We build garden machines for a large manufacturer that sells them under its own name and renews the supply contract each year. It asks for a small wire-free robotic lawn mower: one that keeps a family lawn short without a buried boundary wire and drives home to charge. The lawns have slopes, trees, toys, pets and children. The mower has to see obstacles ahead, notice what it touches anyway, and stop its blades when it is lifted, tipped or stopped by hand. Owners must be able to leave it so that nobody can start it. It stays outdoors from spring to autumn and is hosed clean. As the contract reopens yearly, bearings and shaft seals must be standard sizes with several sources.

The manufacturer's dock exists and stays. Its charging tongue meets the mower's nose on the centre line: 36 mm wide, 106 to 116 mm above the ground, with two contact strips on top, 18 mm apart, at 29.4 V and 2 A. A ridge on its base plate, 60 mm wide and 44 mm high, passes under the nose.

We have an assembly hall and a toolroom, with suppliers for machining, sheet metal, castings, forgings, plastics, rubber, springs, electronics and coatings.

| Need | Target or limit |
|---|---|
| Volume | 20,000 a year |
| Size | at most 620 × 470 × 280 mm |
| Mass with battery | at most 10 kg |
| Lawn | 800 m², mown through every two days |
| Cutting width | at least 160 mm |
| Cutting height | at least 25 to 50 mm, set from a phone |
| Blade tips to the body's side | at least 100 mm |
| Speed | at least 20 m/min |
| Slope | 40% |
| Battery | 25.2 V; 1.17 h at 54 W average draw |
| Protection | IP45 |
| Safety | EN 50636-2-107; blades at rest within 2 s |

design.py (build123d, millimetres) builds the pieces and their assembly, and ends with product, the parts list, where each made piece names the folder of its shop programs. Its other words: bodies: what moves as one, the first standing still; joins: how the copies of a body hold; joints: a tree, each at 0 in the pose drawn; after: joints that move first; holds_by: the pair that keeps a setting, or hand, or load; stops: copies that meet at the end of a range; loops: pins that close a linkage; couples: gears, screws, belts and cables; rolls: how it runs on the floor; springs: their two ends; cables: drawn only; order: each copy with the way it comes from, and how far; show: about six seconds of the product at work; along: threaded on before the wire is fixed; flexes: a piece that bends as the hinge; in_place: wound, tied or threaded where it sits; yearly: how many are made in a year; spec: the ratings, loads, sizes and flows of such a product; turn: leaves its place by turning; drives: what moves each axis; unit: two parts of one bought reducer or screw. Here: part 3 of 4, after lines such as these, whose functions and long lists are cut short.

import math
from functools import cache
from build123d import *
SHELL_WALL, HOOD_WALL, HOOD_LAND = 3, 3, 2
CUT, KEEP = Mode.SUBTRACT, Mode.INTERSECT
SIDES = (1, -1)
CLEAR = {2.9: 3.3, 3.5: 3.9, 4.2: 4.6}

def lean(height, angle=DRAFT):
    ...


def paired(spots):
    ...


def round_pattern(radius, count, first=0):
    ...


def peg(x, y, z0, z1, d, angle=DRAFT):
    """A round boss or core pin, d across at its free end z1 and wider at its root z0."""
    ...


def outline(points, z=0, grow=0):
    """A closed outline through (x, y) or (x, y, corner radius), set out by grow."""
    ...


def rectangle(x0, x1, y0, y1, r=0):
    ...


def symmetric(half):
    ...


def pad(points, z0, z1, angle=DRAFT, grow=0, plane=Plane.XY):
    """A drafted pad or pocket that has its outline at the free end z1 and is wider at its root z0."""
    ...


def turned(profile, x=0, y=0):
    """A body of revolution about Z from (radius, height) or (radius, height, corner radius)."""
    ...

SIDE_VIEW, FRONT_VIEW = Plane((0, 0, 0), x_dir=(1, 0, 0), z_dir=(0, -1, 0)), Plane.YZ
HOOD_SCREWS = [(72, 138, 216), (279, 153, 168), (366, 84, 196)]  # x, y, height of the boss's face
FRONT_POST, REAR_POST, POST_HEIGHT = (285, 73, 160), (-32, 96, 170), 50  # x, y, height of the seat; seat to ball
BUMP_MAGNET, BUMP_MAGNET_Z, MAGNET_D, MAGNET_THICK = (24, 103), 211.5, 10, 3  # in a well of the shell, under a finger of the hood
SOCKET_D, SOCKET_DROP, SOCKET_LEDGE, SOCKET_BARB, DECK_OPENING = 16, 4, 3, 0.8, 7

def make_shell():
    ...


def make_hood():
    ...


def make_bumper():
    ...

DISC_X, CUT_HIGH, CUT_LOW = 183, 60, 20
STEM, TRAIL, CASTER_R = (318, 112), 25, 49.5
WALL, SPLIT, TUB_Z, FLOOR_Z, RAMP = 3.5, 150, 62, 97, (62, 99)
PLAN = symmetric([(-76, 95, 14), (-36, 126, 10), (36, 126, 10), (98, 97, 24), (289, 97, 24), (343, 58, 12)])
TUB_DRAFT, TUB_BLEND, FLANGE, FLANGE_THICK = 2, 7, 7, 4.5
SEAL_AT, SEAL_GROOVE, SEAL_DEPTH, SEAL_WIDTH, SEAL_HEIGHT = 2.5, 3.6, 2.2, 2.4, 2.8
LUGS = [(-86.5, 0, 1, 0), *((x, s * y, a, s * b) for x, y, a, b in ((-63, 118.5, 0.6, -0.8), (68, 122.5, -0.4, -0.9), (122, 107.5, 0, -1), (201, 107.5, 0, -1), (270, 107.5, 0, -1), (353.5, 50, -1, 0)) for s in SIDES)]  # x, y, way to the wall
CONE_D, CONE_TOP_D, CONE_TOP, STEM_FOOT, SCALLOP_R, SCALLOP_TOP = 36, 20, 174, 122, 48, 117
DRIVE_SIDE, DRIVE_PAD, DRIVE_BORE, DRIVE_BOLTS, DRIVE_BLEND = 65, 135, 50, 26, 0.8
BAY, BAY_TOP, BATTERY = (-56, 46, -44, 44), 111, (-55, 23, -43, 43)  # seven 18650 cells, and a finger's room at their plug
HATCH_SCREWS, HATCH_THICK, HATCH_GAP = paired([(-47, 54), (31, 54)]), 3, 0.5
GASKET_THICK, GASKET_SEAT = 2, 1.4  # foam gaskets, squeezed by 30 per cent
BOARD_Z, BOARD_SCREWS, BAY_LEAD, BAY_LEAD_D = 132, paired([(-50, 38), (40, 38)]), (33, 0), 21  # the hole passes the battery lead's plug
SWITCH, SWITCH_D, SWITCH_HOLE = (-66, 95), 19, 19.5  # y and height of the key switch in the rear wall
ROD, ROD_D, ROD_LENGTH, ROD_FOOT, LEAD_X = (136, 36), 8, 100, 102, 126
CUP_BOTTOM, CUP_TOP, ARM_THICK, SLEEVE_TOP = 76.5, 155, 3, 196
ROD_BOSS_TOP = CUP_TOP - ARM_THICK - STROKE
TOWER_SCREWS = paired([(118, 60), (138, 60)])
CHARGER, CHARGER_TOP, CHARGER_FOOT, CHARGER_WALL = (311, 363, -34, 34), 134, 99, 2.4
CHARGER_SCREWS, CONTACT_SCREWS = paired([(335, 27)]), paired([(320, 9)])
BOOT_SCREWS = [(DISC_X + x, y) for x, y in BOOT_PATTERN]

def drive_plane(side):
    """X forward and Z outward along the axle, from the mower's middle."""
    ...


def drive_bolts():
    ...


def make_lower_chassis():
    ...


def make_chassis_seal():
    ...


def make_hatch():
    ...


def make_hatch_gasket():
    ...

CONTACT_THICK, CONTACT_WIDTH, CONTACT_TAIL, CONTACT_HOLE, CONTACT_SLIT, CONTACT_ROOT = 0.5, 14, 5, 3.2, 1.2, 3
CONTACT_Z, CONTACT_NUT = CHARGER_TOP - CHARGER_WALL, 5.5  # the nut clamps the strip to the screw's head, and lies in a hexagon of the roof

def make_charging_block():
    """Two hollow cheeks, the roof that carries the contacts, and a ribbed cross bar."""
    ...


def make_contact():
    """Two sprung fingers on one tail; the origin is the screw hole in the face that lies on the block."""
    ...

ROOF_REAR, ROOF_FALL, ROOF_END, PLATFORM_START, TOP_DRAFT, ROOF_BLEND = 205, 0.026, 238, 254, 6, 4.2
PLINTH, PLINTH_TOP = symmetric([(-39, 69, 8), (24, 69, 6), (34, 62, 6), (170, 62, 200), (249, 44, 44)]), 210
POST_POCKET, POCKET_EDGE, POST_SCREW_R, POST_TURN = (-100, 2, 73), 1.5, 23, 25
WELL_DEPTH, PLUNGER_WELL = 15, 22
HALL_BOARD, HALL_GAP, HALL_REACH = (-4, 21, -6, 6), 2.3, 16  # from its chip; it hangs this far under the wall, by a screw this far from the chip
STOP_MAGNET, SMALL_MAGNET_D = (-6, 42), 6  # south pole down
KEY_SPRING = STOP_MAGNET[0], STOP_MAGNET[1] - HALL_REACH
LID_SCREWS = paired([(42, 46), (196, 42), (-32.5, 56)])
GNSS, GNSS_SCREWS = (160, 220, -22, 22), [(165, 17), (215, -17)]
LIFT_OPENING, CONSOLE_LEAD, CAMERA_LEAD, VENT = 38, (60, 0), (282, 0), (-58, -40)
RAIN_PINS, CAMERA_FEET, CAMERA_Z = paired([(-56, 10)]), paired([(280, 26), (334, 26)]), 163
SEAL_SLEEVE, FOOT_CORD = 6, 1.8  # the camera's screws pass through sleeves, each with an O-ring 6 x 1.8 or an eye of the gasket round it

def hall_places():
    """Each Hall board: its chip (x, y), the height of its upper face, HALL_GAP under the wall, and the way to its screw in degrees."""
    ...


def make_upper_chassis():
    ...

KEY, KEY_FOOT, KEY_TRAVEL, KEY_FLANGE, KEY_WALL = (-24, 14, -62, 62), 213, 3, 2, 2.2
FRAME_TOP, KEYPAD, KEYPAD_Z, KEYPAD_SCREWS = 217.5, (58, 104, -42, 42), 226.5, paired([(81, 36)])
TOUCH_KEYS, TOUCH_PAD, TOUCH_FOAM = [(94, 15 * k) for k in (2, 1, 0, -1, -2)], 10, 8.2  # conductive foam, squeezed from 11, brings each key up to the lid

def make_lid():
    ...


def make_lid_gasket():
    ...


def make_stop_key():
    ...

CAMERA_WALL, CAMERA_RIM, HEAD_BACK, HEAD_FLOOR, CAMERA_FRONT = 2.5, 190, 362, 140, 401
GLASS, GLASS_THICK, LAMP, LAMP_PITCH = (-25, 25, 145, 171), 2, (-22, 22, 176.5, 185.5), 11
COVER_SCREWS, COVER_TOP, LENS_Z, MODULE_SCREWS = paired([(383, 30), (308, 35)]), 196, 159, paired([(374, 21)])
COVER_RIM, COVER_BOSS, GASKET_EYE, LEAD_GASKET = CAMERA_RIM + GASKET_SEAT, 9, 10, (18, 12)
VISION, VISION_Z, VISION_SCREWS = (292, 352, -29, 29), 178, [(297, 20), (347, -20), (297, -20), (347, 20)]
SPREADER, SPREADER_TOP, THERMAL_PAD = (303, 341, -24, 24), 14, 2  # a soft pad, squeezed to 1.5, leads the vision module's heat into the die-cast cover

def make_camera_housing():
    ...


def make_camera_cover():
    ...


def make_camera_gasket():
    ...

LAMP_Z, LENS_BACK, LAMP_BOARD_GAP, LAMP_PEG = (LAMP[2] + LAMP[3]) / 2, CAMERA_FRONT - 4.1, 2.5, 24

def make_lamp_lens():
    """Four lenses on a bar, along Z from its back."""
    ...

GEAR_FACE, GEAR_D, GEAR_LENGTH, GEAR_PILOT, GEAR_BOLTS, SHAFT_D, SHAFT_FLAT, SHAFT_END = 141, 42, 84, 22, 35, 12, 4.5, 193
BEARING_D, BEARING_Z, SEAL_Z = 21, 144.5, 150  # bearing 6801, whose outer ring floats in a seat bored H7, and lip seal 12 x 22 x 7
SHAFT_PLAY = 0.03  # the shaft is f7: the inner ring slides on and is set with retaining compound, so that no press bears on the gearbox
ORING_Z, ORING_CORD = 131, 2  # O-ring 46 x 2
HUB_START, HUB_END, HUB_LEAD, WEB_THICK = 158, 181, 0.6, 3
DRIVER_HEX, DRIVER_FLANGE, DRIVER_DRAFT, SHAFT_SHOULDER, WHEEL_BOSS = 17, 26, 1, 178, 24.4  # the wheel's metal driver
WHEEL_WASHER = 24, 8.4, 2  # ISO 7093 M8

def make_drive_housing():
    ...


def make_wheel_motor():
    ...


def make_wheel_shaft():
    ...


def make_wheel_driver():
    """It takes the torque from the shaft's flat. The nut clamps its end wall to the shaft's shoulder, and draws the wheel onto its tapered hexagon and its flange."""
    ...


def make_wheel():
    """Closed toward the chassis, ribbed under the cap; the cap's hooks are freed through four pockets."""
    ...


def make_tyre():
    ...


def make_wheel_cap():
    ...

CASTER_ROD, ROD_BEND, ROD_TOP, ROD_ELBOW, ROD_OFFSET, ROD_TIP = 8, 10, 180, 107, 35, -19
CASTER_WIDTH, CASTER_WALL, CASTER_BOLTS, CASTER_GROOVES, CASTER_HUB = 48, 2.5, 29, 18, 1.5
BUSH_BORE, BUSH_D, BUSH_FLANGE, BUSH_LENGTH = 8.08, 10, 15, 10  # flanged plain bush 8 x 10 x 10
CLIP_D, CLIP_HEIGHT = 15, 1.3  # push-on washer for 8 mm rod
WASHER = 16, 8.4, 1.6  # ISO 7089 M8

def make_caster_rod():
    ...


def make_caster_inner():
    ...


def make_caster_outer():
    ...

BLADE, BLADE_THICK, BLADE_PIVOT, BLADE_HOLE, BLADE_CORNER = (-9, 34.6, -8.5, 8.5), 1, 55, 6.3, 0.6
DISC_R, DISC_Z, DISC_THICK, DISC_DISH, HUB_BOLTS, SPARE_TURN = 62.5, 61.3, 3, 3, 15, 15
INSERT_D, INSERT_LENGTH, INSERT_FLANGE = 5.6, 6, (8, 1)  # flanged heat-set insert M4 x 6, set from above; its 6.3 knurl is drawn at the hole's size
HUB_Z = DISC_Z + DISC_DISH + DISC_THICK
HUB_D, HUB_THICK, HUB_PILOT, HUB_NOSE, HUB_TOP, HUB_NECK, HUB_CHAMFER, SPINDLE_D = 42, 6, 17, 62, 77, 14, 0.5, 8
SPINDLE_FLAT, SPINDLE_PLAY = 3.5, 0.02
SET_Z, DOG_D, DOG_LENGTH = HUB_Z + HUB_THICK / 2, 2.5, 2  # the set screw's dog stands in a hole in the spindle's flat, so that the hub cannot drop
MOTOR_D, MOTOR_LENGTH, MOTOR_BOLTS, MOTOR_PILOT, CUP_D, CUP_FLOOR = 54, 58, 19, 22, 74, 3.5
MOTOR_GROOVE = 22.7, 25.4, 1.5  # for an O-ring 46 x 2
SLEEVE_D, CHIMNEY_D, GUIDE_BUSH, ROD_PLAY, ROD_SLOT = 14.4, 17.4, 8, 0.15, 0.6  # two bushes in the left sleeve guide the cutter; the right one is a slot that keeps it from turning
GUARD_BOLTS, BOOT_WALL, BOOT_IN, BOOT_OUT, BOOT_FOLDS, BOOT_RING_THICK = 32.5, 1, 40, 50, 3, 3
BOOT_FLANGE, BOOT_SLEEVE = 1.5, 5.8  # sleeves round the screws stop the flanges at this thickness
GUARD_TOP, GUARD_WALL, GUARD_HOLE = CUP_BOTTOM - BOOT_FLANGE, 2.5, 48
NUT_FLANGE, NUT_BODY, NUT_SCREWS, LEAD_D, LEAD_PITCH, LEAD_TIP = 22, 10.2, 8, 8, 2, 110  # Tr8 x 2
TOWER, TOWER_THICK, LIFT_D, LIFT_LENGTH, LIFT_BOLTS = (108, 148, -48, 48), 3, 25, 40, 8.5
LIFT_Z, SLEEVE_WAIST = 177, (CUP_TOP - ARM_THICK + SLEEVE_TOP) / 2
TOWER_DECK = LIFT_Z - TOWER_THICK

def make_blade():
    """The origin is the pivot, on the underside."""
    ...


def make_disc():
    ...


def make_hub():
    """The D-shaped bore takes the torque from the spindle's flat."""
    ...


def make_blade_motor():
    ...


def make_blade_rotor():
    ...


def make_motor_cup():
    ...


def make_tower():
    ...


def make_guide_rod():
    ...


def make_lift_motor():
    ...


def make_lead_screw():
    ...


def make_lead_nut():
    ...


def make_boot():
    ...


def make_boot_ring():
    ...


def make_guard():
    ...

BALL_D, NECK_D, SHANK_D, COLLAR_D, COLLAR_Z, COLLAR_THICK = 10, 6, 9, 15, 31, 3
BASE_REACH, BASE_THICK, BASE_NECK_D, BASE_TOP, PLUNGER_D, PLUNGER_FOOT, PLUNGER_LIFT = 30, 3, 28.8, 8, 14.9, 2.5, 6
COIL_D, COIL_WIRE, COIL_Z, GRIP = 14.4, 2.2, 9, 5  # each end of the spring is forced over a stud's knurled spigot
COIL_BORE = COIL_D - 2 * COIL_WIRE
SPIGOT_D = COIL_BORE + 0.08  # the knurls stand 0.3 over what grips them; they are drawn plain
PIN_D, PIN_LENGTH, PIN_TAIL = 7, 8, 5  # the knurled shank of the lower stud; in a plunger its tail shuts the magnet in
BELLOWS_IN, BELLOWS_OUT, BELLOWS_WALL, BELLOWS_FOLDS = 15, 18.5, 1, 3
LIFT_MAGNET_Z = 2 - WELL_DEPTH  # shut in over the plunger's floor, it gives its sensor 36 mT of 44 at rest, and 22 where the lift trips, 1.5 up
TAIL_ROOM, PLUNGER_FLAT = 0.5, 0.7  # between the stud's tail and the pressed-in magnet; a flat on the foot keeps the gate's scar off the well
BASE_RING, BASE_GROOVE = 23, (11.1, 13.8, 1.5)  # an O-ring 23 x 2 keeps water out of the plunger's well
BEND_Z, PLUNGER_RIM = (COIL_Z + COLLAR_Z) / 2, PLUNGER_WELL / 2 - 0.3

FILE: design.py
def post_flange():
    with BuildPart() as base:
        add(pad(symmetric([(-BASE_REACH, 4, 4), (0, 18, 14), (BASE_REACH, 4, 4)]), 0, BASE_THICK, 0))
        add(turned([(0, 1), (BASE_NECK_D / 2 + 0.05, 1), (BASE_NECK_D / 2 - 0.05, BASE_TOP - 0.5), (BASE_NECK_D / 2 - 0.5, BASE_TOP), (BASE_NECK_D / 2 - 2.2, BASE_TOP), (BASE_NECK_D / 2 - 2.3, BASE_THICK), (0, BASE_THICK)]))
        add([peg(s * POST_SCREW_R, 0, -1, 4, CLEAR[3.5], 0) for s in SIDES], mode=CUT)
    return base.part


def post_stem(foot):
    """The stem that the post's spring stands on."""
    return turned([(0, foot), (PLUNGER_D / 2, foot), (COIL_D / 2, COIL_Z), (0, COIL_Z)])


def stud_seat(floor):
    """The cored hole that the lower stud's knurl bites into."""
    mouth, r = COIL_Z - 0.4, PIN_D / 2 + 0.015
    return turned([(0, floor), (r - lean(mouth - floor, 0.55), floor), (r, mouth), (r + 0.9, COIL_Z + 0.5), (0, COIL_Z + 0.5)])


def make_front_post_base():
    """Its skirt centres it in the well and stops the plunger."""
    stop = PLUNGER_FOOT + PLUNGER_LIFT - WELL_DEPTH
    with BuildPart() as base:
        add(post_flange())
        add([peg(0, 0, 1, BASE_TOP, PLUNGER_D + 4), peg(0, 0, 1, stop, PLUNGER_WELL - 0.1)])
        add(peg(0, 0, stop - 1, 0, PLUNGER_WELL - 3.6), mode=CUT)
        add([peg(0, 0, -1, BASE_TOP + 1, PLUNGER_D + 0.3, 0.5), turned(rectangle(*BASE_GROOVE[:2], -0.01, BASE_GROOVE[2]))], mode=CUT)
    return base.part


def make_rear_post_base():
    with BuildPart() as base:
        add([post_flange(), post_stem(1)])
        add(stud_seat(-1), mode=CUT)
    return base.part


def make_plunger():
    with BuildPart() as plunger:
        add([post_stem(1 - WELL_DEPTH), peg(0, 0, -WELL_DEPTH, PLUNGER_FOOT - WELL_DEPTH, 2 * PLUNGER_RIM, 0)])
        add([peg(0, 0, LIFT_MAGNET_Z, LIFT_MAGNET_Z + MAGNET_THICK + 1, SMALL_MAGNET_D - 0.08, 0), peg(0, 0, COIL_Z, LIFT_MAGNET_Z + MAGNET_THICK + 0.5, SMALL_MAGNET_D + 0.15, 0.55), stud_seat(COIL_Z - PIN_LENGTH - 1.3)], mode=CUT)
        split(bisect_by=Plane.YZ.offset(PLUNGER_RIM - PLUNGER_FLAT), keep=Keep.BOTTOM)
    return plunger.part


def lower_stud(tail):
    """A spring's lower stud, as (radius, height): tail or point, shank and spigot."""
    shank, top, tip = COIL_Z - PIN_LENGTH, COIL_Z + GRIP, LIFT_MAGNET_Z + MAGNET_THICK + TAIL_ROOM
    end = [(0, tip), (PIN_TAIL / 2, tip), (PIN_TAIL / 2, shank - 1)] if tail else [(0, shank), (PIN_D / 2 - 0.5, shank)]
    return [*end, (PIN_D / 2, shank + 1), (PIN_D / 2, COIL_Z), (SPIGOT_D / 2, COIL_Z), (SPIGOT_D / 2, top - 0.5), (SPIGOT_D / 2 - 0.5, top), (0, top)]


def make_plunger_stud():
    return revolved(lower_stud(True))


def make_base_stud():
    return revolved(lower_stud(False))


def stud_foot():
    """The headed end of a ball stud, as (radius, height): spigot and collar."""
    grip, top, spigot = COLLAR_Z - GRIP, COLLAR_Z + COLLAR_THICK, SPIGOT_D / 2
    return [(0, grip), (spigot - 0.5, grip), (spigot, grip + 0.5), (spigot, COLLAR_Z), (COLLAR_D / 2 - 0.3, COLLAR_Z), (COLLAR_D / 2, COLLAR_Z + 0.3), (COLLAR_D / 2, top - 0.3), (COLLAR_D / 2 - 0.3, top)]


def stud_neck():
    """The turned part, from the collar to where a 45 degree cone meets the ball."""
    top, touch = COLLAR_Z + COLLAR_THICK, BALL_D / 2 * math.sqrt(0.5)
    return [(SHANK_D / 2, top), (SHANK_D / 2, top + 4), (NECK_D / 2, top + 6), (NECK_D / 2, POST_HEIGHT - 2 * touch + NECK_D / 2), (touch, POST_HEIGHT - touch)]


def make_ball_stud():
    pole = (0, POST_HEIGHT + BALL_D / 2)
    with BuildPart() as stud:
        with BuildSketch(Plane.XZ):
            with BuildLine():
                Polyline(pole, *stud_foot(), *stud_neck())
                ThreePointArc(stud_neck()[-1], (BALL_D / 2, POST_HEIGHT), pole)
            make_face()
        revolve(axis=Axis.Z)
    return stud.part


def make_bellows():
    top, w = COLLAR_Z + COLLAR_THICK, BELLOWS_WALL
    pitch = (top - 2 - BASE_TOP - 1) / BELLOWS_FOLDS
    line = [(BELLOWS_IN, BASE_THICK), (BELLOWS_IN, BASE_TOP + 1, 1.5)]
    for k in range(BELLOWS_FOLDS):
        line += [(BELLOWS_OUT + 1, BASE_TOP + 1 + (k + 0.55) * pitch, 2)] + [(BELLOWS_IN - 0.5, BASE_TOP + 1 + (k + 1.05) * pitch, 0.8)] * (k < BELLOWS_FOLDS - 1)
    line += [(BELLOWS_OUT - 2, top, 3), (9, top + w), (0, top + w)]
    body = [(0, BASE_THICK - 5), (BELLOWS_IN, BASE_THICK - 5), *line[1:]]
    with BuildPart() as bellows:
        with BuildSketch(Plane.XZ):
            add(Face(outline(body)))
            add(Face(outline([(-5, BASE_THICK - 5), *body[1:-1], (-5, top + w)], 0, -w)), mode=CUT)
            with Locations((SHANK_D / 2 - 0.3 + 15, BASE_THICK + 25)):
                Rectangle(30, 50, mode=KEEP)
        revolve(axis=Axis.Z)
    return bellows.part


def make_socket():
    """A rubber cup that snaps over the ball, and is barbed into the shell; the origin is the ball's centre."""
    r, mouth = BALL_D / 2 + 0.05, BALL_D / 2 - 0.6
    waist = -math.sqrt(r * r - mouth * mouth)
    with BuildPart() as socket:
        with BuildSketch(Plane.XZ):
            with BuildLine():
                Polyline((mouth, waist), (6.6, -SOCKET_DROP - 2), (SOCKET_D / 2 + 2, -SOCKET_DROP - 2), (SOCKET_D / 2 + 2, -SOCKET_DROP), (SOCKET_D / 2 + 0.1, -SOCKET_DROP), (SOCKET_D / 2, SOCKET_LEDGE),
                         (SOCKET_D / 2 + SOCKET_BARB, SOCKET_LEDGE), (SOCKET_D / 2 + SOCKET_BARB - 0.05, SOCKET_LEDGE + 1), (6, 7), (0, 7), (0, r))
                ThreePointArc((0, r), (r, 0), (mouth, waist))
            make_face()
        revolve(axis=Axis.Z)
    return socket.part


# ---- Boards, bare: the origin is on the underside
BOARD_THICK, BOARD_HOLE = 1.6, 3.2
MAIN_BOARD, LAMP_BOARD = (-65, 69, -55, 55), (-27, 27, -7, 7)
SOCKETS = {"battery": (50, 0), "charge": (62, 28), "key": (-44, -48), "lift": (62, -26), "left wheel": (-26, 47), "right wheel": (-26, -47), "blade": (22, 47), "keypad": (22, -49), "camera": (34, -20), "satellite": (24, -20),
           "left lift": (2, 49), "right lift": (2, -49), "left bump": (-59, 24), "right bump": (-59, -24), "left stop": (-48, 14), "right stop": (-48, -14), "rain": (-59, 0)}  # on the main board
HALL_SOCKET, KEYPAD_SOCKET, BATTERY_PEGS = 8.5, (65, -4), paired([(SOCKETS["battery"][0] + 3.2, 8)])


def bare_board(size, holes, d=BOARD_HOLE):
    with BuildPart() as board:
        with BuildSketch():
            with Locations(((size[0] + size[1]) / 2, (size[2] + size[3]) / 2)):
                RectangleRounded(size[1] - size[0], size[3] - size[2], 2)
            with Locations(*holes):
                Circle(d / 2, mode=CUT)
        extrude(amount=BOARD_THICK)
    return board.part


def make_main_board():
    return bare_board(MAIN_BOARD, BOARD_SCREWS + BATTERY_PEGS)


def make_keypad_board():
    return bare_board(KEYPAD, KEYPAD_SCREWS)


def make_hall_board():
    return bare_board(HALL_BOARD, [(HALL_REACH, 0)])


def make_lamp_board():
    return bare_board(LAMP_BOARD, [(s * LAMP_PEG, 0) for s in SIDES], 2.2)


# ---- Springs, as tubes of their fitted length
# outside, wire, fitted length, free length, active coils
LIFT_COIL, KEY_COIL, POST_COIL = (17.4, 0.9, WELL_DEPTH - PLUNGER_FOOT, 16, 2), (8.6, 0.8, 230 - PLINTH_TOP, 24, 8), (COIL_D, COIL_WIRE, COLLAR_Z - COIL_Z, COLLAR_Z - COIL_Z, 5.5)


def tube(outer, bore, length):
    with BuildPart() as part:
        with BuildSketch():
            Circle(outer / 2)
            if bore:
                Circle(bore / 2, mode=CUT)
        extrude(amount=length)
    return part.part


def make_lead_gasket():
    return tube(*LEAD_GASKET, GASKET_THICK)


def make_post_spring():
    return tube(COIL_D, COIL_BORE, COLLAR_Z - COIL_Z)


def make_lift_spring():
    return tube(LIFT_COIL[0], LIFT_COIL[0] - 2 * LIFT_COIL[1], LIFT_COIL[2])


def make_key_spring():
    return tube(KEY_COIL[0], KEY_COIL[0] - 2 * KEY_COIL[1], KEY_COIL[2])


# ---- Bought parts
BATTERY_HEIGHT, BATTERY_Z, BATTERY_PAD, PAD_THICK = 36, TUB_Z + HATCH_THICK + 3, (-26, -6, -30, 30), 5
PLUG, PLUG_Z, PLUG_GRIP, PLUG_TONGUE = (29, 43, -38, -24), 76, 12, 8  # it is pulled out downward, through the hatch
SEALING_NUT, TERMINAL_THICK, TERMINAL_BARREL, TERMINAL_NECK, TERMINAL_SLEEVE = 3.2, 0.75, 3.3, 5, 10  # self-sealing nut and crimp ring terminal M3


def revolved(profile):
    with BuildPart() as part:
        add(turned(profile))
    return part.part


@cache
def make_screw(d, length, head, height, tip=0.12):
    """A pan or button head screw with a driver's recess."""
    with BuildPart() as screw:
        add(turned([(0, -length), (d / 2 - min(tip, 0.4) * d, -length), (d / 2, tip * d - length), (d / 2, 0), (head / 2, 0), (head / 2, height * 0.45), (head * 0.33, height), (0, height)]))
        with BuildSketch(Plane.XY.offset(height)):
            RegularPolygon(d * 0.36, 6)
        extrude(amount=-height * 0.6, mode=CUT)
    return screw.part


def tapping(d, length):
    return make_screw(d, length, 1.9 * d, 0.83 * d, 0.8)


def button(length):
    return make_screw(4, length, 7.6, 2.2)


def pan(length):
    return make_screw(3, length, 5.6, 2.4)


def make_nut(d, across, hexagon, height):
    with BuildPart() as nut:
        with BuildSketch():
            RegularPolygon(across / 2, 6, major_radius=False)
        extrude(amount=hexagon)
        if height > hexagon:
            add(peg(0, 0, hexagon, height, across * 0.8, 15))
        add(peg(0, 0, -1, height + 1, d, 0), mode=CUT)
    return nut.part


def make_blade_screw():
    play = DISC_Z - CUT_HIGH
    with BuildPart() as screw:
        add([make_screw(4, play + INSERT_LENGTH, 10, 2.2), peg(0, 0, 0, -play, 6, 0)])
    return screw.part


def make_terminal():
    with BuildPart() as terminal:
        with BuildSketch():
            Circle(2.85)
            with Locations((TERMINAL_NECK / 2 - 0.1, 0)):
                Rectangle(TERMINAL_NECK - 0.2, 0.85 * TERMINAL_BARREL)
            Circle(1.6, mode=CUT)
        extrude(amount=TERMINAL_THICK)
        add(FRONT_VIEW * Pos(0, TERMINAL_BARREL / 2, TERMINAL_NECK - 0.8) * turned(rectangle(TERMINAL_BARREL / 2 - TERMINAL_THICK, TERMINAL_BARREL / 2, 0, 4.8)))
    return terminal.part


def make_terminal_sleeve():
    with BuildPart() as sleeve:
        add(FRONT_VIEW * Pos(0, TERMINAL_BARREL / 2, TERMINAL_NECK) * turned(rectangle(TERMINAL_BARREL / 2 + 0.03, 2.15, 0, TERMINAL_SLEEVE)))
    return sleeve.part


def make_bush():
    return revolved([(BUSH_BORE / 2, 1), (BUSH_FLANGE / 2, 1), (BUSH_FLANGE / 2, 0), (BUSH_D / 2, 0), (BUSH_D / 2, 1.8 - BUSH_LENGTH), (BUSH_D / 2 - 0.3, 1 - BUSH_LENGTH), (BUSH_BORE / 2, 1 - BUSH_LENGTH)])


def make_guide_bush():
    return revolved([(BUSH_BORE / 2, 0), (BUSH_D / 2 - 0.3, 0), (BUSH_D / 2, 0.8), (BUSH_D / 2, GUIDE_BUSH - 0.8), (BUSH_D / 2 - 0.3, GUIDE_BUSH), (BUSH_BORE / 2, GUIDE_BUSH)])


def make_set_screw():
    """M4 x 10 with a dog point; the origin is the shoulder that bears on the flat."""
    return revolved([(0, -DOG_LENGTH), (DOG_D / 2, -DOG_LENGTH), (DOG_D / 2, 0), (1.7, 0), (2, 0.3), (2, 10 - DOG_LENGTH), (1, 10 - DOG_LENGTH), (1, 7.5 - DOG_LENGTH), (0, 7.5 - DOG_LENGTH)])


def make_blade_insert():
    (flange, thick), top = INSERT_FLANGE, INSERT_LENGTH
    return revolved([(2, 0), (INSERT_D / 2, 0), (INSERT_D / 2, top - thick), (flange / 2, top - thick), (flange / 2, top), (2, top)])


def make_main_switch():
    """Along Z from the face of the wall, outward; the keyway and the bit that keeps the key in are left round"""
    return revolved([(0, -30), (7, -30), (7, -22), (SWITCH_D / 2, -22), (SWITCH_D / 2, 0), (11.5, 0), (11.5, 1.5), (10, 3), (3.05, 3), (3.05, -10.9), (4.05, -10.9), (4.05, -14), (0, -14)])


def make_safety_key():
    with BuildPart() as key:
        add([peg(0, 0, -13.95, 6, 6, 0), peg(0, 0, -13.95, -10.95, 8, 0), pad(rectangle(-10, 10, 3.1, 19, 4), -2.5, 2.5, 0, plane=SIDE_VIEW)])
    return key.part


def make_push_washer():
    return revolved([(CASTER_ROD / 2, CLIP_HEIGHT), (CASTER_ROD / 2, CLIP_HEIGHT - 0.35), (5.5, 0), (CLIP_D / 2, 0), (CLIP_D / 2, 0.3), (5.6, 0.3)])


def make_stem_cap():
    return revolved([(CASTER_ROD / 2, 0), (7.5, 0), (7.5, 2, 1), (5, ROD_TOP - CONE_TOP - 0.6, 4), (0, ROD_TOP - CONE_TOP - 0.6), (0, ROD_TOP - CONE_TOP - 1.2), (CASTER_ROD / 2, ROD_TOP - CONE_TOP - 1.2)])


def make_shaft_seal():
    return revolved([(10.65, 0), (11, 0.7), (11, 6.3), (10.65, 7), (9.8, 7), (9.6, 2), (8.1, 2), (8.1, 6.6), (7.6, 6.6), ((SHAFT_D - SHAFT_PLAY) / 2, 5), (7.4, 2), (7.5, 0)])


def make_oring(bore=DRIVE_BORE - 2 * ORING_CORD, cord=ORING_CORD):
    with BuildPart() as ring:
        Torus((bore + cord) / 2, cord / 2)
    return ring.part


def block(size, height, r=0):
    with BuildPart() as part:
        add(pad(rectangle(*size, r), 0, height, 0))
    return part.part


def make_battery():
    """The pack, with its socket on the front face."""
    mouth = PLUG_Z + PLUG_GRIP
    with BuildPart() as pack:
        add([pad(rectangle(*BATTERY, 6), BATTERY_Z, BATTERY_Z + BATTERY_HEIGHT, 0), pad(rectangle(BATTERY[1] - 5, *PLUG[1:], 2), mouth, mouth + PLUG_TONGUE + 3, 0)])
        add(pad(rectangle(*PLUG, 2.5), mouth - 1, mouth + PLUG_TONGUE, 0, -2), mode=CUT)
    return pack.part


def make_battery_plug():
    mouth = PLUG_Z + PLUG_GRIP
    with BuildPart() as plug:
        add([pad(rectangle(*PLUG, 2), PLUG_Z, mouth, 0), pad(rectangle(*PLUG, 2.5), mouth, mouth + PLUG_TONGUE - 0.5, 0, -1.98)])
    return plug.part


def make_battery_pad():
    return block(BATTERY_PAD, PAD_THICK, 3)


def make_camera_module():
    """An aluminium body with two ears and the lens barrel."""
    with BuildPart() as module:
        add(pad(rectangle(-13, 13, LENS_Z - 13, LENS_Z + 13, 3), 368, CAMERA_FRONT - 14, 0, plane=FRONT_VIEW))
        add([pad(rectangle(369, 379, -25, 25, 2), LENS_Z, LENS_Z + 2.5, 0), FRONT_VIEW * Pos(0, LENS_Z, CAMERA_FRONT) * turned([(0, -15), (8, -15), (8, -8), (7, -8), (7, -3.5), (5, -3.5), (4, -4.5), (0, -3.8)])])
        add([peg(x, y, LENS_Z - 1, LENS_Z + 4, BOARD_HOLE, 0) for x, y in MODULE_SCREWS], mode=CUT)
    return module.part


def make_vision_module():
    with BuildPart() as module:
        add([pad(rectangle(*VISION, 2), 0, BOARD_THICK, 0), pad(rectangle(*SPREADER, 1), BOARD_THICK, SPREADER_TOP, 0)])
        add([peg(x, y, -1, 3, BOARD_HOLE, 0) for x, y in VISION_SCREWS], mode=CUT)
    return module.part


def make_gnss_module():
    with BuildPart() as module:
        add([pad(rectangle(*GNSS, 2), 0, 2.5, 0), pad(rectangle(172, 208, -18, 18, 3), 2.5, 9, 0)])
        add([peg(x, y, -1, 3, BOARD_HOLE, 0) for x, y in GNSS_SCREWS], mode=CUT)
    return module.part


# ---- Places. The nose points to -y.
HOME, FLIP = Rot(0, 0, -90), Rot(180, 0, 0)
DISC, POSTS = Pos(DISC_X, 0), [(post, side) for post in (FRONT_POST, REAR_POST) for side in SIDES]
DRIVES = [HOME * drive_plane(side).location for side in SIDES]
CASTERS = [HOME * Pos(*stem) for stem in paired([STEM])]
CASTER_AXLES = [c * Plane((TRAIL, 0, CASTER_R), x_dir=(1, 0, 0), z_dir=(0, 1, 0)).location for c in CASTERS]
SEATS = [HOME * Pos(post[0], side * post[1], post[2]) * Rot(0, 0, -side * POST_TURN * (post is FRONT_POST)) for post, side in POSTS]
BLADES = [HOME * DISC * Rot(0, 0, 90 * k) * Pos(BLADE_PIVOT, 0) for k in range(4)]
HALLS = [HOME * Pos(x, y, z) * Rot(0, 0, turn) * FLIP for x, y, z, turn in hall_places()]
# The terminal studs, from where they come through the wall, X the way their lead leaves: the charging contacts' and the rain electrodes'
STUDS = [HOME * Pos(x, y, CHARGER_TOP + WALL) * Rot(0, 0, 180) for x, y in CONTACT_SCREWS] + [HOME * Pos(x, y, ROOF_REAR - WALL) * FLIP for x, y in RAIN_PINS]
REAR_WALL = Plane((PLAN[0][0] + lean(SPLIT - SWITCH[1], TUB_DRAFT), *SWITCH), x_dir=(0, 1, 0), z_dir=(-1, 0, -lean(1, TUB_DRAFT)))
LENS = HOME * FRONT_VIEW.location * Pos(0, LAMP_Z, LENS_BACK)


def at(x=0, y=0, z=0):
    return HOME * Pos(x, y, z)


def from_above(spots, z):
    return [at(x, y, z) for x, y in spots]


def from_below(spots, z):
    return [at(x, y, z) * FLIP for x, y in spots]


def round_disc(radius, first=0):
    return [(DISC_X + x, y) for x, y in round_pattern(radius, 4, first)]


def spot(x, y, z):
    """A point or a direction of the mower's frame, as the mower stands."""
    return [round(y, 3), round(-x, 3), round(z, 3)]


def copies(name, *numbers):
    return [f"{name}-{n}" for n in numbers]


def every(name, count):
    return copies(name, *range(1, count + 1))


def cable(d, finish, *route):
    """A lead along straight runs (x, y, z) or (x, y, z, body), with bends of 3.3 diameters."""
    points, bodies = [Vector(p[:3]) for p in route], [(*p, "chassis")[3] for p in route]
    ways = [(b - a).normalized() for a, b in zip(points, points[1:])]
    through = [(bodies[0], points[0], ways[0])]
    for body, corner, come, go in zip(bodies[1:], points[1:], ways, ways[1:]):
        run = 3.3 * d * math.tan(math.radians(come.get_angle(go) / 2))
        through += [(body, corner - come * run, come), (body, corner + go * run, go)]
    return {"d": d, "finish": finish + " plastic", "through": [[body, spot(*p), spot(*way)] for body, p, way in through + [(bodies[-1], points[-1], ways[-1])]]}


def down_to(socket, z, aside=0):
    x, y = SOCKETS[socket]
    return (x, y + aside, z), (x, y + aside, BOARD_Z + BOARD_THICK + 1)


def looped(socket, x, y, high, low=160, aside=0):
    """A service loop out to x and back: the upper chassis is held 150 above the tub while its leads are plugged."""
    return (x, y, high), (x, y, low), *down_to(socket, low, aside)


def from_stud(x, y, face, way, turn):
    """A lead's first two points: at the end of its terminal's sleeve, and straight on behind the sleeve."""
    return [(x + a, y + b, face + way * (SEALING_NUT + TERMINAL_THICK - TERMINAL_BARREL / 2)) for run in (0, 10) for a, b in round_pattern(TERMINAL_NECK + TERMINAL_SLEEVE + run, 1, turn)]


def put(what, way=None, travel=0):
    return {"put": [what] if isinstance(what, str) else what, **({"from": spot(*way), "travel": travel} if way else {})}


def group(name, *steps):
    return {"group": name, "steps": list(steps)}


def made(folder, material, finish, **more):
    return {"folder": folder, "material": material, "finish": finish, **more}


def bought(name, material, finish, grams, **more):
    return {"bought": name, "material": material, "finish": finish, "grams": grams, **more}


def tapped(d, pitch, spots, z0, z1, male=False):
    return [{"male": male, "d": d, "pitch": pitch, "from": [x, y, z0], "to": [x, y, z1]} for x, y in spots]


if __name__ == "__main__":
    bush, washer, magnet, small_magnet = make_bush(), tube(*WASHER), tube(MAGNET_D, 0, MAGNET_THICK), tube(SMALL_MAGNET_D, 0, MAGNET_THICK)
    assembly = Compound(children=[
        HOME * make_lower_chassis(),  # Lower chassis-1
        HOME * make_upper_chassis(),  # Upper chassis-1
        at(z=SPLIT - SEAL_DEPTH) * make_chassis_seal(),  # Chassis seal-1
        *[p * tapping(4.2, 16) for p in from_above([lug[:2] for lug in LUGS], SPLIT + WALL)],  # Flange screw
        HOME * make_shell(),  # Shell-1
        HOME * make_hood(),  # Hood-1
        HOME * make_bumper(),  # Bumper-1
        *[at(x, y, z - SHELL_WALL) * FLIP * tapping(3.5, 13) for x, y, z in paired(HOOD_SCREWS)],  # Hood screw
        *[p * Pos(0, 0, POST_HEIGHT) * make_socket() for p in SEATS],  # Ball socket
        *[p * magnet for p in from_above(paired([BUMP_MAGNET]), BUMP_MAGNET_Z)],  # Bump magnet
        *[p * make_front_post_base() for p in SEATS[:2]],  # Front post base
        *[p * make_rear_post_base() for p in SEATS[2:]],  # Rear post base
        *[p * make_plunger() for p in SEATS[:2]],  # Plunger
        *[p * make_plunger_stud() for p in SEATS[:2]],  # Plunger stud
        *[p * make_base_stud() for p in SEATS[2:]],  # Base stud
        *[p * Pos(0, 0, LIFT_MAGNET_Z) * small_magnet for p in SEATS[:2]],  # Lift magnet
        *[p * Pos(0, 0, BASE_GROOVE[2] / 2) * make_oring(BASE_RING) for p in SEATS[:2]],  # Post O-ring
        *[p * Pos(0, 0, -LIFT_COIL[2]) * make_lift_spring() for p in SEATS[:2]],  # Lift spring
        *[p * Pos(0, 0, COIL_Z) * make_post_spring() for p in SEATS],  # Post spring
        *[p * make_ball_stud() for p in SEATS],  # Ball stud
        *[p * make_bellows() for p in SEATS],  # Bellows
        *[p * Pos(s * POST_SCREW_R, 0, BASE_THICK) * tapping(3.5, 13) for p in SEATS for s in SIDES],  # Post screw
        *[p * make_hall_board() for p in HALLS],  # Hall board
        *[p * Pos(HALL_REACH, 0, BOARD_THICK) * tapping(2.9, 8) for p in HALLS],  # Hall screw
        HOME * make_lid(),  # Lid-1
        at(z=PLINTH_TOP - GASKET_SEAT) * make_lid_gasket(),  # Lid gasket-1
        *[p * tapping(3.5, 13) for p in from_below(LID_SCREWS[:4], PLINTH_TOP - WALL)],  # Lid screw
        *[p * tapping(2.9, 9.5) for p in from_above(LID_SCREWS[4:], PLINTH_TOP + 2.5)],  # Frame screw
        HOME * make_stop_key(),  # Stop key-1
        *[p * small_magnet for p in from_above(paired([STOP_MAGNET]), KEY_FOOT + 1)],  # Stop magnet
        *[p * make_key_spring() for p in from_above(paired([KEY_SPRING]), PLINTH_TOP)],  # Key spring
        at(z=KEYPAD_Z) * FLIP * make_keypad_board(),  # Keypad board-1
        *[p * tapping(2.9, 8) for p in from_below(KEYPAD_SCREWS, KEYPAD_Z - BOARD_THICK)],  # Keypad screw
        *[p * block((-TOUCH_PAD / 2, TOUCH_PAD / 2) * 2, TOUCH_FOAM) for p in from_above(TOUCH_KEYS, KEYPAD_Z)],  # Key pad
        at(z=PLINTH_TOP) * make_gnss_module(),  # Satellite module-1
        *[p * tapping(2.9, 9.5) for p in from_above(GNSS_SCREWS, PLINTH_TOP + 2.5)],  # Satellite screw
        *[p * pan(12) for p in from_above(RAIN_PINS, ROOF_REAR)],  # Rain electrode
        at(*VENT, ROOF_REAR - WALL) * FLIP * tube(10, 0, 0.5),  # Vent-1
        HOME * make_camera_housing(),  # Camera housing-1
        HOME * make_camera_cover(),  # Camera cover-1
        at(z=CAMERA_RIM) * make_camera_gasket(),  # Camera gasket-1
        at(*CAMERA_LEAD, CAMERA_Z - GASKET_SEAT) * make_lead_gasket(),  # Lead gasket-1
        *[p * make_oring(SEAL_SLEEVE, FOOT_CORD) for p in from_above(CAMERA_FEET, CAMERA_Z - GASKET_SEAT / 2)],  # Foot O-ring
        *[p * tapping(3.5, 13) for p in from_above(CAMERA_FEET, CAMERA_Z + CAMERA_WALL)],  # Camera screw
        *[p * tapping(3.5, 13) for p in from_above(COVER_SCREWS, CAMERA_RIM + 2.5)],  # Cover screw
        HOME * make_camera_module(),  # Camera module-1
        *[p * tapping(2.9, 9.5) for p in from_above(MODULE_SCREWS, LENS_Z + 2.5)],  # Module screw
        HOME * FRONT_VIEW.location * Pos(0, 0, CAMERA_FRONT - 1.5) * block(GLASS, GLASS_THICK, 3),  # Camera window-1
        LENS * make_lamp_lens(),  # Lamp lens-1
        LENS * Pos(0, 0, -LAMP_BOARD_GAP - BOARD_THICK) * make_lamp_board(),  # Lamp board-1
        at(z=VISION_Z) * make_vision_module(),  # Vision module-1
        *[p * tapping(2.9, 9.5) for p in from_above(VISION_SCREWS, VISION_Z + BOARD_THICK)],  # Vision screw
        at(z=VISION_Z + SPREADER_TOP) * block(SPREADER, THERMAL_PAD, 1),  # Thermal pad-1
        at(z=BOARD_Z) * make_main_board(),  # Main board-1
        *[p * tapping(2.9, 9.5) for p in from_above(BOARD_SCREWS, BOARD_Z + BOARD_THICK)],  # Board screw
        HOME * make_battery(),  # Battery-1
        HOME * make_battery_plug(),  # Battery plug-1
        at(z=BATTERY_Z + BATTERY_HEIGHT) * make_battery_pad(),  # Battery pad-1
        at(z=TUB_Z) * make_hatch(),  # Hatch-1
        at(z=TUB_Z + HATCH_THICK) * make_hatch_gasket(),  # Hatch gasket-1
        *[p * tapping(4.2, 13) for p in from_below(HATCH_SCREWS, TUB_Z)],  # Hatch screw
        HOME * REAR_WALL.location * make_main_switch(),  # Main switch-1
        HOME * REAR_WALL.location * Pos(0, 0, -WALL) * FLIP * make_nut(SWITCH_D, 22, 3, 3),  # Switch nut-1
        HOME * REAR_WALL.location * make_safety_key(),  # Safety key-1
        HOME * make_charging_block(),  # Charging block-1
        *[p * tapping(3.5, 13) for p in from_below(CHARGER_SCREWS, CHARGER_FOOT)],  # Block screw
        *[p * make_contact() for p in from_above(CONTACT_SCREWS, CONTACT_Z)],  # Charging contact
        *[p * pan(16) for p in from_below(CONTACT_SCREWS, CONTACT_Z - CONTACT_THICK)],  # Contact screw
        *[p * make_nut(3, CONTACT_NUT, CHARGER_WALL, CHARGER_WALL) for p in from_above(CONTACT_SCREWS, CONTACT_Z)],  # Contact nut
        *[p * make_nut(3, 5.5, SEALING_NUT, SEALING_NUT) for p in STUDS],  # Sealing nut
        *[p * Pos(0, 0, SEALING_NUT + TERMINAL_THICK) * FLIP * make_terminal() for p in STUDS],  # Ring terminal
        *[p * Pos(0, 0, SEALING_NUT + TERMINAL_THICK) * FLIP * make_terminal_sleeve() for p in STUDS],  # Terminal sleeve
        *[p * Pos(0, 0, SEALING_NUT + TERMINAL_THICK) * make_nut(3, 5.5, 2.4, 4) for p in STUDS],  # Terminal nut
        *[p * make_drive_housing() for p in DRIVES],  # Drive housing
        *[p * Pos(x, y, DRIVE_PAD + 6.5) * tapping(4.2, 16) for p in DRIVES for x, y in drive_bolts()],  # Housing screw
        *[p * Pos(0, 0, ORING_Z) * make_oring() for p in DRIVES],  # Housing O-ring
        *[p * make_wheel_motor() for p in DRIVES],  # Wheel motor
        *[p * make_wheel_shaft() for p in DRIVES],  # Wheel shaft
        *[p * Pos(x, y, GEAR_FACE + 3) * button(10) for p in DRIVES for x, y in round_pattern(GEAR_BOLTS / 2, 4)],  # Gear screw
        *[p * Pos(0, 0, BEARING_Z) * tube(BEARING_D, 15.3, 5) for p in DRIVES],  # Bearing outer ring

        *[p * Pos(0, 0, BEARING_Z) * tube(14.9, SHAFT_D, 5) for p in DRIVES],  # Bearing inner ring
        *[p * Pos(0, 0, SEAL_Z + 7) * FLIP * make_shaft_seal() for p in DRIVES],  # Shaft seal
        *[p * make_wheel_driver() for p in DRIVES],  # Wheel driver
        *[p * make_wheel() for p in DRIVES],  # Wheel
        *[p * make_tyre() for p in DRIVES],  # Tyre
        *[p * make_wheel_cap() for p in DRIVES],  # Wheel cap
        *[p * Pos(0, 0, HUB_END) * tube(*WHEEL_WASHER) for p in DRIVES],  # Wheel washer
        *[p * Pos(0, 0, HUB_END + WHEEL_WASHER[2]) * make_nut(8, 13, 6.8, 9.2) for p in DRIVES],  # Wheel nut
        *[p * make_caster_rod() for p in CASTERS],  # Caster rod
        *[p * end * bush for end in (Pos(0, 0, STEM_FOOT) * FLIP, Pos(0, 0, CONE_TOP)) for p in CASTERS],  # Stem bush
        *[p * Pos(0, 0, STEM_FOOT - 1) * FLIP * washer for p in CASTERS],  # Stem collar
        *[p * Pos(0, 0, CASTER_WIDTH / 2 + 0.2) * washer for p in CASTER_AXLES],  # Axle collar
        *[p * Pos(0, 0, CONE_TOP + 1.2) * make_stem_cap() for p in CASTERS],  # Stem cap
        *[p * make_caster_inner() for p in CASTER_AXLES],  # Caster inner half
        *[p * FLIP * make_caster_outer() for p in CASTER_AXLES],  # Caster outer half
        *[p * half * Pos(0, 0, CASTER_HUB + 0.2) * FLIP * bush for half in (Pos(), FLIP) for p in CASTER_AXLES],  # Axle bush
        *[p * Pos(0, 0, CLIP_HEIGHT / 2) * FLIP * make_push_washer() for p in CASTER_AXLES],  # Axle clip
        *[p * FLIP * Pos(x, y, 3) * tapping(3.5, 13) for p in CASTER_AXLES for x, y in round_pattern(CASTER_BOLTS, 3)],  # Caster screw
        *[p * make_guide_rod() for p in from_above(paired([ROD]), ROD_FOOT)],  # Guide rod
        HOME * make_tower(),  # Tower-1
        *[p * tapping(3.5, 13) for p in from_above(TOWER_SCREWS, ROD_BOSS_TOP + TOWER_THICK)],  # Tower screw
        at(LEAD_X, 0, LIFT_Z) * make_lift_motor(),  # Lift motor-1
        at(LEAD_X, 0, LIFT_Z) * make_lead_screw(),  # Lead screw-1
        at(LEAD_X, 0, CUP_TOP) * make_lead_nut(),  # Lead nut-1
        *[p * pan(8) for p in from_below([(LEAD_X + s * LIFT_BOLTS, 0) for s in SIDES], TOWER_DECK)],  # Lift motor screw
        *[p * tapping(2.9, 9.5) for p in from_above(paired([(LEAD_X, NUT_SCREWS)]), CUP_TOP + 2)],  # Nut screw
        HOME * DISC * make_motor_cup(),  # Motor cup-1
        *[at(*ROD, z) * make_guide_bush() for z in (CUP_TOP - ARM_THICK + 0.3, SLEEVE_TOP - GUIDE_BUSH - 0.3)],  # Guide bush
        at(DISC_X, 0, CUP_BOTTOM + CUP_FLOOR - MOTOR_GROOVE[2] + ORING_CORD / 2) * make_oring(),  # Motor O-ring-1
        HOME * DISC * make_blade_motor(),  # Blade motor-1
        HOME * DISC * make_blade_rotor(),  # Blade rotor-1
        *[p * button(10) for p in from_below(round_disc(MOTOR_BOLTS), CUP_BOTTOM)],  # Motor screw
        HOME * DISC * make_boot(),  # Boot-1
        at(DISC_X, 0, FLOOR_Z - BOOT_FLANGE) * make_boot_ring(),  # Boot ring-1
        *[p * tapping(3.5, 13) for p in from_below(BOOT_SCREWS, FLOOR_Z - BOOT_FLANGE - BOOT_RING_THICK)],  # Boot screw
        HOME * DISC * make_guard(),  # Guard-1
        *[p * tapping(3.5, 13) for p in from_below(round_disc(GUARD_BOLTS, 45), GUARD_TOP - GUARD_WALL)],  # Guard screw
        HOME * DISC * make_hub(),  # Hub-1
        HOME * DISC * FRONT_VIEW.location * Pos(0, SET_Z, SPINDLE_FLAT - SPINDLE_PLAY) * make_set_screw(),  # Set screw-1
        HOME * DISC * make_disc(),  # Disc-1
        *[p * button(8) for p in from_below(round_disc(HUB_BOLTS, 45), DISC_Z + DISC_DISH)],  # Hub screw
        *[p * Pos(0, 0, CUT_HIGH) * make_blade() for p in BLADES],  # Blade
        *[p * Pos(0, 0, CUT_HIGH) * FLIP * make_blade_screw() for p in BLADES],  # Blade screw
        *[p * Pos(0, 0, DISC_Z) * make_blade_insert() for p in BLADES],  # Blade insert
    ])

UP, DOWN, AHEAD, BEHIND, LEFT, RIGHT = (0, 0, 1), (0, 0, -1), (1, 0, 0), (-1, 0, 0), (0, 1, 0), (0, -1, 0)
HANDS = [(1, 1, "left"), (2, -1, "right")]  # copy, side, name
GREY, BLACK, COAL = "#4a4a4f plastic", "#1f1f23 plastic", "#303035 plastic"
WHEEL_MOTOR = "brushless geared motor 42 mm 24 V 15 W with planetary gearbox 150:1 and Hall sensors"
BLADE_MOTOR = "brushless motor 54 mm 24 V 60 W with Hall sensors and shaft seal, shaft 8 with flat and cross hole"
LIFT_MOTOR = "geared motor 25 mm 24 V 2 W with encoder and self-locking lead screw Tr8 x 2 with flange nut"
BUSH = bought("flanged plain bush 8 x 10 x 10, flange 15, plastic", "filled pa6 with solid lubricant", "dark grey plastic", 0.55)
KEY_SWITCH = "key switch 19 mm IP67 4 A 30 V DC, key comes out when off, with panel seal and nut"
TERMINAL, STAINLESS = "crimp ring terminal M3, red, 0.5-1.5 mm2", {"material": "stainless steel 304", "finish": "stainless steel"}
# The motors' screws are set with thread locker
SCREWS = {"TAPPING 4.2x16": ("Flange", "Housing"), "TAPPING 4.2x13": ("Hatch",), "TAPPING 3.5x13": ("Hood", "Post", "Lid", "Camera", "Cover", "Caster", "Tower", "Boot", "Guard", "Block"),
          "TAPPING 2.9x9.5": ("Frame", "Satellite", "Module", "Vision", "Board", "Nut"), "TAPPING 2.9x8": ("Hall", "Keypad"), "ISO7380 M4x10": ("Motor",), "ISO7045 M3x8": ("Lift motor",)}
POST_NAMES = ["front left", "front right", "rear left", "rear right"]
POST_SPOTS = [(post[0], side * post[1], post[2]) for post, side in POSTS]
POST_ROWS = list(zip(range(1, 5), POST_NAMES, ("left plunger", "right plunger", "chassis", "chassis"), POST_SPOTS))
POST_FEET = list(zip(every("Plunger", 2) + every("Rear post base", 2), every("Plunger stud", 2) + every("Base stud", 2)))
BUMP_ANGLE, SHELL_YAW, SEATED = 15, 2, {"left lift": 0, "right lift": 0}


def terminals(numbers, way):
    """The steps that seal two studs and wire them."""
    return [put(copies("Sealing nut", *numbers), way, 75), *(put([f"Ring terminal-{n}", f"Terminal sleeve-{n}"], way, 75) for n in numbers), put(copies("Terminal nut", *numbers), way, 75)]


product = {
    "name": "Wire-free robot lawn mower",
    "yearly": 20000,
    "pieces": {
        "Shell": made("shell", "HDPE", GREY),
        "Hood": made("hood", "HDPE", "#fcbf1e plastic"),
        "Bumper": made("bumper", "PP", BLACK, set=True),
        "Ball socket": made("ball_socket", "TPU", "black rubber"),
        "Lower chassis": made("lower_chassis", "PP-GF30", COAL),
        "Upper chassis": made("upper_chassis", "PP-GF30", COAL),
        "Chassis seal": made("chassis_seal", "silicone", "grey rubber"),
        "Hatch": made("hatch", "PP-GF30", COAL),
        "Hatch gasket": made("hatch_gasket", "foam", "black rubber"),
        "Battery pad": made("battery_pad", "foam", "black rubber"),
        "Lid": made("lid", "PC", "#3c3c42 plastic"),
        "Lid gasket": made("lid_gasket", "foam", "black rubber"),
        "Stop key": made("stop_key", "ASA", "#e0303a plastic"),
        "Key spring": made("key_spring", "stainless steel 304", "stainless steel"),
        "Front post base": made("front_post_base", "PA6-GF30", BLACK),
        "Rear post base": made("rear_post_base", "PA6-GF30", BLACK),
        "Plunger": made("plunger", "acetal (POM)", "white plastic"),
        "Plunger stud": made("plunger_stud", "stainless steel 304", "stainless steel"),
        "Base stud": made("base_stud", "stainless steel 304", "stainless steel"),
        "Lift spring": made("lift_spring", "stainless steel 304", "stainless steel"),
        "Post spring": made("post_spring", "stainless steel 304", "stainless steel"),
        "Ball stud": made("ball_stud", "stainless steel 304", "stainless steel"),
        "Bellows": made("bellows", "rubber EPDM", "black rubber"),
        "Camera housing": made("camera_housing", "ASA", COAL),
        "Camera cover": made("camera_cover", "aluminium A380", "#303035 paint"),
        "Camera gasket": made("camera_gasket", "foam", "black rubber"),
        "Lead gasket": made("lead_gasket", "foam", "black rubber"),
        "Lamp lens": made("lamp_lens", "PC", "white plastic"),
        "Charging block": made("charging_block", "PA6-GF30", BLACK),
        "Charging contact": made("charging_contact", "phosphor bronze", "nickel", flexible=True),
        "Drive housing": made("drive_housing", "PA6-GF30", BLACK),
        "Wheel": made("wheel", "PP-GF30", COAL),
        "Wheel driver": made("wheel_driver", "aluminium A380", "aluminium"),
        "Tyre": made("tyre", "TPE", "#2a2a2d rubber"),
        "Wheel cap": made("wheel_cap", "PP", COAL),
        "Caster rod": made("caster_rod", "stainless steel 304", "stainless steel"),
        "Caster inner half": made("caster_inner", "PP", BLACK),
        "Caster outer half": made("caster_outer", "PP", BLACK),
        "Guide rod": made("guide_rod", "stainless steel 304", "stainless steel"),
        "Tower": made("tower", "PA6-GF30", BLACK),
        "Motor cup": made("motor_cup", "PA6-GF30", BLACK),
        "Boot": made("boot", "rubber EPDM", "black rubber"),
        "Boot ring": made("boot_ring", "PA6-GF30", BLACK),
        "Guard": made("guard", "PP", COAL),
        "Hub": made("hub", "aluminium 6061-T6", "aluminium", threads=tapped(4, 0.7, round_pattern(HUB_BOLTS, 4, 45), HUB_Z, HUB_Z + HUB_THICK)),
        "Disc": made("disc", "PA6-GF30", BLACK),
        "Blade": made("blade", "steel C45", "steel"),
        "Main board": made("main_board", "FR4", "green plastic"),
        "Keypad board": made("keypad_board", "FR4", "green plastic"),
        "Hall board": made("hall_board", "FR4", "green plastic"),
        "Lamp board": made("lamp_board", "FR4", "white plastic"),
        "Wheel motor": bought(WHEEL_MOTOR, "steel", "steel", 530, threads=tapped(4, 0.7, round_pattern(GEAR_BOLTS / 2, 4), GEAR_FACE, GEAR_FACE - 9)),
        "Wheel shaft": bought(WHEEL_MOTOR, "steel", "steel", 60, threads=tapped(8, 1.25, [(0, 0)], SHAFT_END, SHAFT_SHOULDER, True)),
        "Blade motor": bought(BLADE_MOTOR, "steel", "blackened steel", 380, threads=tapped(4, 0.7, round_pattern(MOTOR_BOLTS, 4), CUP_BOTTOM + CUP_FLOOR, CUP_BOTTOM + CUP_FLOOR + 8)),
        "Blade rotor": bought(BLADE_MOTOR, "steel", "steel", 170),
        "Lift motor": bought(LIFT_MOTOR, "steel", "steel", 80, threads=tapped(3, 0.5, [(s * LIFT_BOLTS, 0) for s in SIDES], 0, 6)),
        "Lead screw": bought(LIFT_MOTOR, "stainless steel 304", "stainless steel", 22),
        "Lead nut": bought(LIFT_MOTOR, "brass C360", "brass", 9),
        "Battery": bought("lithium-ion battery pack 25.2 V 2.5 Ah, 7 x 18650, with protection and thermistor", "ABS", "blue plastic", 340),
        "Battery plug": bought("angled plug 3-pole 15 A, keyed, moulded onto its lead", "PA6", "yellow plastic", 5),
        "Key pad": bought("conductive foam pad 10 x 10, self-adhesive, 11 high when free", "foam", "grey rubber", 0.2),
        "Camera module": bought("camera module 2 MP 5 V 1 W with wide-angle lens", "aluminium 6061-T6", "black anodised aluminium", 35),
        "Vision module": bought("vision computer module 5 V 3 W with heat spreader", "aluminium 6061-T6", "aluminium", 55),
        "Thermal pad": bought("thermal pad 38 x 48 x 2, 3 W/mK, self-adhesive", "silicone", "grey rubber", 10),
        "Main switch": bought(KEY_SWITCH, "zinc", "chrome", 28, threads=tapped(SWITCH_D, 1, [(0, 0)], 0, -22, True)),
        "Switch nut": bought(KEY_SWITCH, "brass C360", "nickel", 3, threads=tapped(SWITCH_D, 1, [(0, 0)], 0, 3)),
        "Safety key": bought(KEY_SWITCH, "brass C360", BLACK, 6),
        "Satellite module": bought("RTK satellite receiver and 4G module 5 V 2 W with patch antenna", "ceramic", "grey plastic", 45),
        "Camera window": bought("glass pane 50 x 26 x 2", "glass", "clear", 6),
        "Vent": bought("weldable membrane vent 10 mm on PP fleece", "PP", "white plastic", 0.1),
        # All magnets face their Hall sensors with the south pole.
        "Bump magnet": {"bought": "MAGNET 10x3"},
        "Stop magnet": {"bought": "MAGNET 6x3"},
        "Lift magnet": {"bought": "MAGNET 6x3"},
        "Bearing outer ring": {"bought": "BEARING 6801"},
        "Bearing inner ring": {"bought": "BEARING 6801"},
        "Shaft seal": bought("rotary shaft seal 12 x 22 x 7, type A, nbr", "rubber", "black rubber", 4.1),
        "Housing O-ring": {"bought": "ORING 46x2"},
        "Motor O-ring": {"bought": "ORING 46x2"},
        "Foot O-ring": {"bought": "ORING 6x1.8"},
        "Post O-ring": {"bought": "ORING 23x2"},
        "Guide bush": bought("plain bush 8 x 10 x 8, plastic", "filled pa6 with solid lubricant", "dark grey plastic", 0.3),
        "Stem bush": BUSH,
        "Axle bush": BUSH,
        "Stem collar": {"bought": "ISO7089 M8", **STAINLESS},
        "Axle collar": {"bought": "ISO7089 M8", **STAINLESS},
        "Axle clip": bought("push-on clip washer for 8 mm rod", "stainless spring steel 301", "stainless steel", 0.3, flexible=True),
        "Stem cap": bought("push-on clip with domed cap for 8 mm rod", "stainless spring steel 301", "stainless steel", 1.5),
        "Blade screw": bought("shoulder screw 6 x 1.3, M4 x 6, pan head, with locking patch", "steel", "zinc steel", 1.9, threads=tapped(4, 0.7, [(0, 0)], CUT_HIGH - DISC_Z, CUT_HIGH - DISC_Z - INSERT_LENGTH, True)),
        "Blade insert": bought("flanged heat-set insert M4 x 6, knurl 6.3 for a hole of 5.6", "brass C360", "brass", 0.85, threads=tapped(4, 0.7, [(0, 0)], 0, INSERT_LENGTH)),
        "Set screw": bought("set screw M4 x 10 with dog point, ISO 4028, with locking patch", "steel", "blackened steel", 0.6, threads=tapped(4, 0.7, [(0, 0)], 0, 10 - DOG_LENGTH, True)),
        "Hub screw": bought("button head screw M4 x 8 with locking patch", "stainless steel 304", "stainless steel", 1.2, threads=tapped(4, 0.7, [(0, 0)], 0, -8, True)),
        "Gear screw": bought("sealing screw M4 x 10, button head with O-ring, with locking patch", "stainless steel 304", "stainless steel", 1.4, threads=tapped(4, 0.7, [(0, 0)], 0, -10, True)),
        "Wheel nut": {"bought": "ISO7040 M8"},
        "Wheel washer": bought("large washer 8.4 x 24 x 2, ISO 7093", "steel", "zinc steel", 6.2),
        "Rain electrode": {"bought": "ISO7045 M3x12", **STAINLESS},
        "Contact screw": {"bought": "ISO7045 M3x16", **STAINLESS},
        "Contact nut": {"bought": "ISO4032 M3", **STAINLESS},
        "Sealing nut": bought("self-sealing nut M3 with silicone ring", "stainless steel 304", "stainless steel", 0.45, threads=tapped(3, 0.5, [(0, 0)], 0, SEALING_NUT)),
        "Ring terminal": bought(TERMINAL, "copper, tinned", "tin", 0.42),
        "Terminal sleeve": bought(TERMINAL, "pvc", "red plastic", 0.08),
        "Terminal nut": {"bought": "ISO10511 M3"},
        **{f"{use} screw": {"bought": size} for size, uses in SCREWS.items() for use in uses},
    },
    "bodies": {
        "chassis": ["Lower chassis-1"],
        **{f"{hand} wheel": [f"{name}-{n}" for name in ("Wheel", "Wheel driver", "Tyre", "Wheel cap", "Wheel shaft", "Bearing inner ring", "Wheel washer", "Wheel nut")] for n, _, hand in HANDS},
        **{f"{hand} caster": [f"{name}-{n}" for name in ("Caster rod", "Stem collar", "Stem cap", "Axle collar", "Axle clip")] for n, _, hand in HANDS},
        **{f"{hand} caster wheel": [f"Caster inner half-{n}", f"Caster outer half-{n}", *copies("Axle bush", n, n + 2), *copies("Caster screw", 3 * n - 2, 3 * n - 1, 3 * n)] for n, _, hand in HANDS},
        "cutter": ["Motor cup-1", "Blade motor-1", "Motor O-ring-1", "Lead nut-1", "Guard-1", *every("Guide bush", 2), *every("Motor screw", 4), *every("Nut screw", 2), *every("Guard screw", 4)],
        "lead screw": ["Lead screw-1"],
        "disc": ["Disc-1", "Hub-1", "Blade rotor-1", "Set screw-1", *every("Hub screw", 4), *every("Blade screw", 4), *every("Blade insert", 4)],
        **{f"blade {n}": [f"Blade-{n}"] for n in range(1, 5)},
        "safety key": ["Safety key-1"],
        "stop key": ["Stop key-1", *every("Stop magnet", 2)],
        **{f"{hand} plunger": [f"Plunger-{n}", f"Plunger stud-{n}", f"Lift magnet-{n}", f"Post spring-{n}"] for n, _, hand in HANDS},
        **{f"{name} stud": [f"Ball stud-{n}"] for n, name in enumerate(POST_NAMES, 1)},
        "shell": ["Shell-1", "Hood-1", "Bumper-1", *every("Hood screw", 6), *every("Ball socket", 4), *every("Bump magnet", 2)],
    },
    "joins": [
        ["Bumper-1", "Shell-1", "stake"], ["Camera window-1", "Camera housing-1", "glue"], ["Lamp lens-1", "Camera housing-1", "glue"], ["Lamp board-1", "Lamp lens-1", "glue"],
        ["Vent-1", "Upper chassis-1", "weld"], ["Battery pad-1", "Battery-1", "glue"], ["Thermal pad-1", "Vision module-1", "glue"], ["Battery plug-1", "Battery-1", "press"],
        *[[copy, "Keypad board-1", "glue"] for copy in every("Key pad", len(TOUCH_KEYS))],
        *[[copy, "Disc-1", "press"] for copy in every("Blade insert", 4)],  # knurled and pressed in hot
        *[[copy, "Shell-1", "snap"] for copy in every("Ball socket", 4)],
        *[[copy, "Lower chassis-1", "press"] for copy in every("Stem bush", 4) + every("Guide rod", 2)],
        *[[copy, "Motor cup-1", "press"] for copy in every("Guide bush", 2)],
        *[[copy, "Stop key-1", "glue"] for copy in every("Stop magnet", 2)],
        *[[f"{a}-{n}", f"{b}-{n}", how] for n in (1, 2) for a, b, how in (
            ("Plunger", "Lift magnet", "press"), ("Bearing inner ring", "Wheel shaft", "glue"), ("Shaft seal", "Drive housing", "press"), ("Tyre", "Wheel", "overmould"),
            ("Wheel cap", "Wheel", "snap"), ("Stem collar", "Caster rod", "weld"), ("Axle collar", "Caster rod", "weld"), ("Stem cap", "Caster rod", "clamp"), ("Axle clip", "Caster rod", "clamp"),
            ("Axle bush", "Caster inner half", "press"))],
        *[[f"Axle bush-{n + 2}", f"Caster outer half-{n}", "press"] for n in (1, 2)],
        *[row for n, (foot, stud) in enumerate(POST_FEET, 1) for row in ([foot, stud, "press"], [stud, f"Post spring-{n}", "press"], [f"Post spring-{n}", f"Ball stud-{n}", "press"])],
    ],
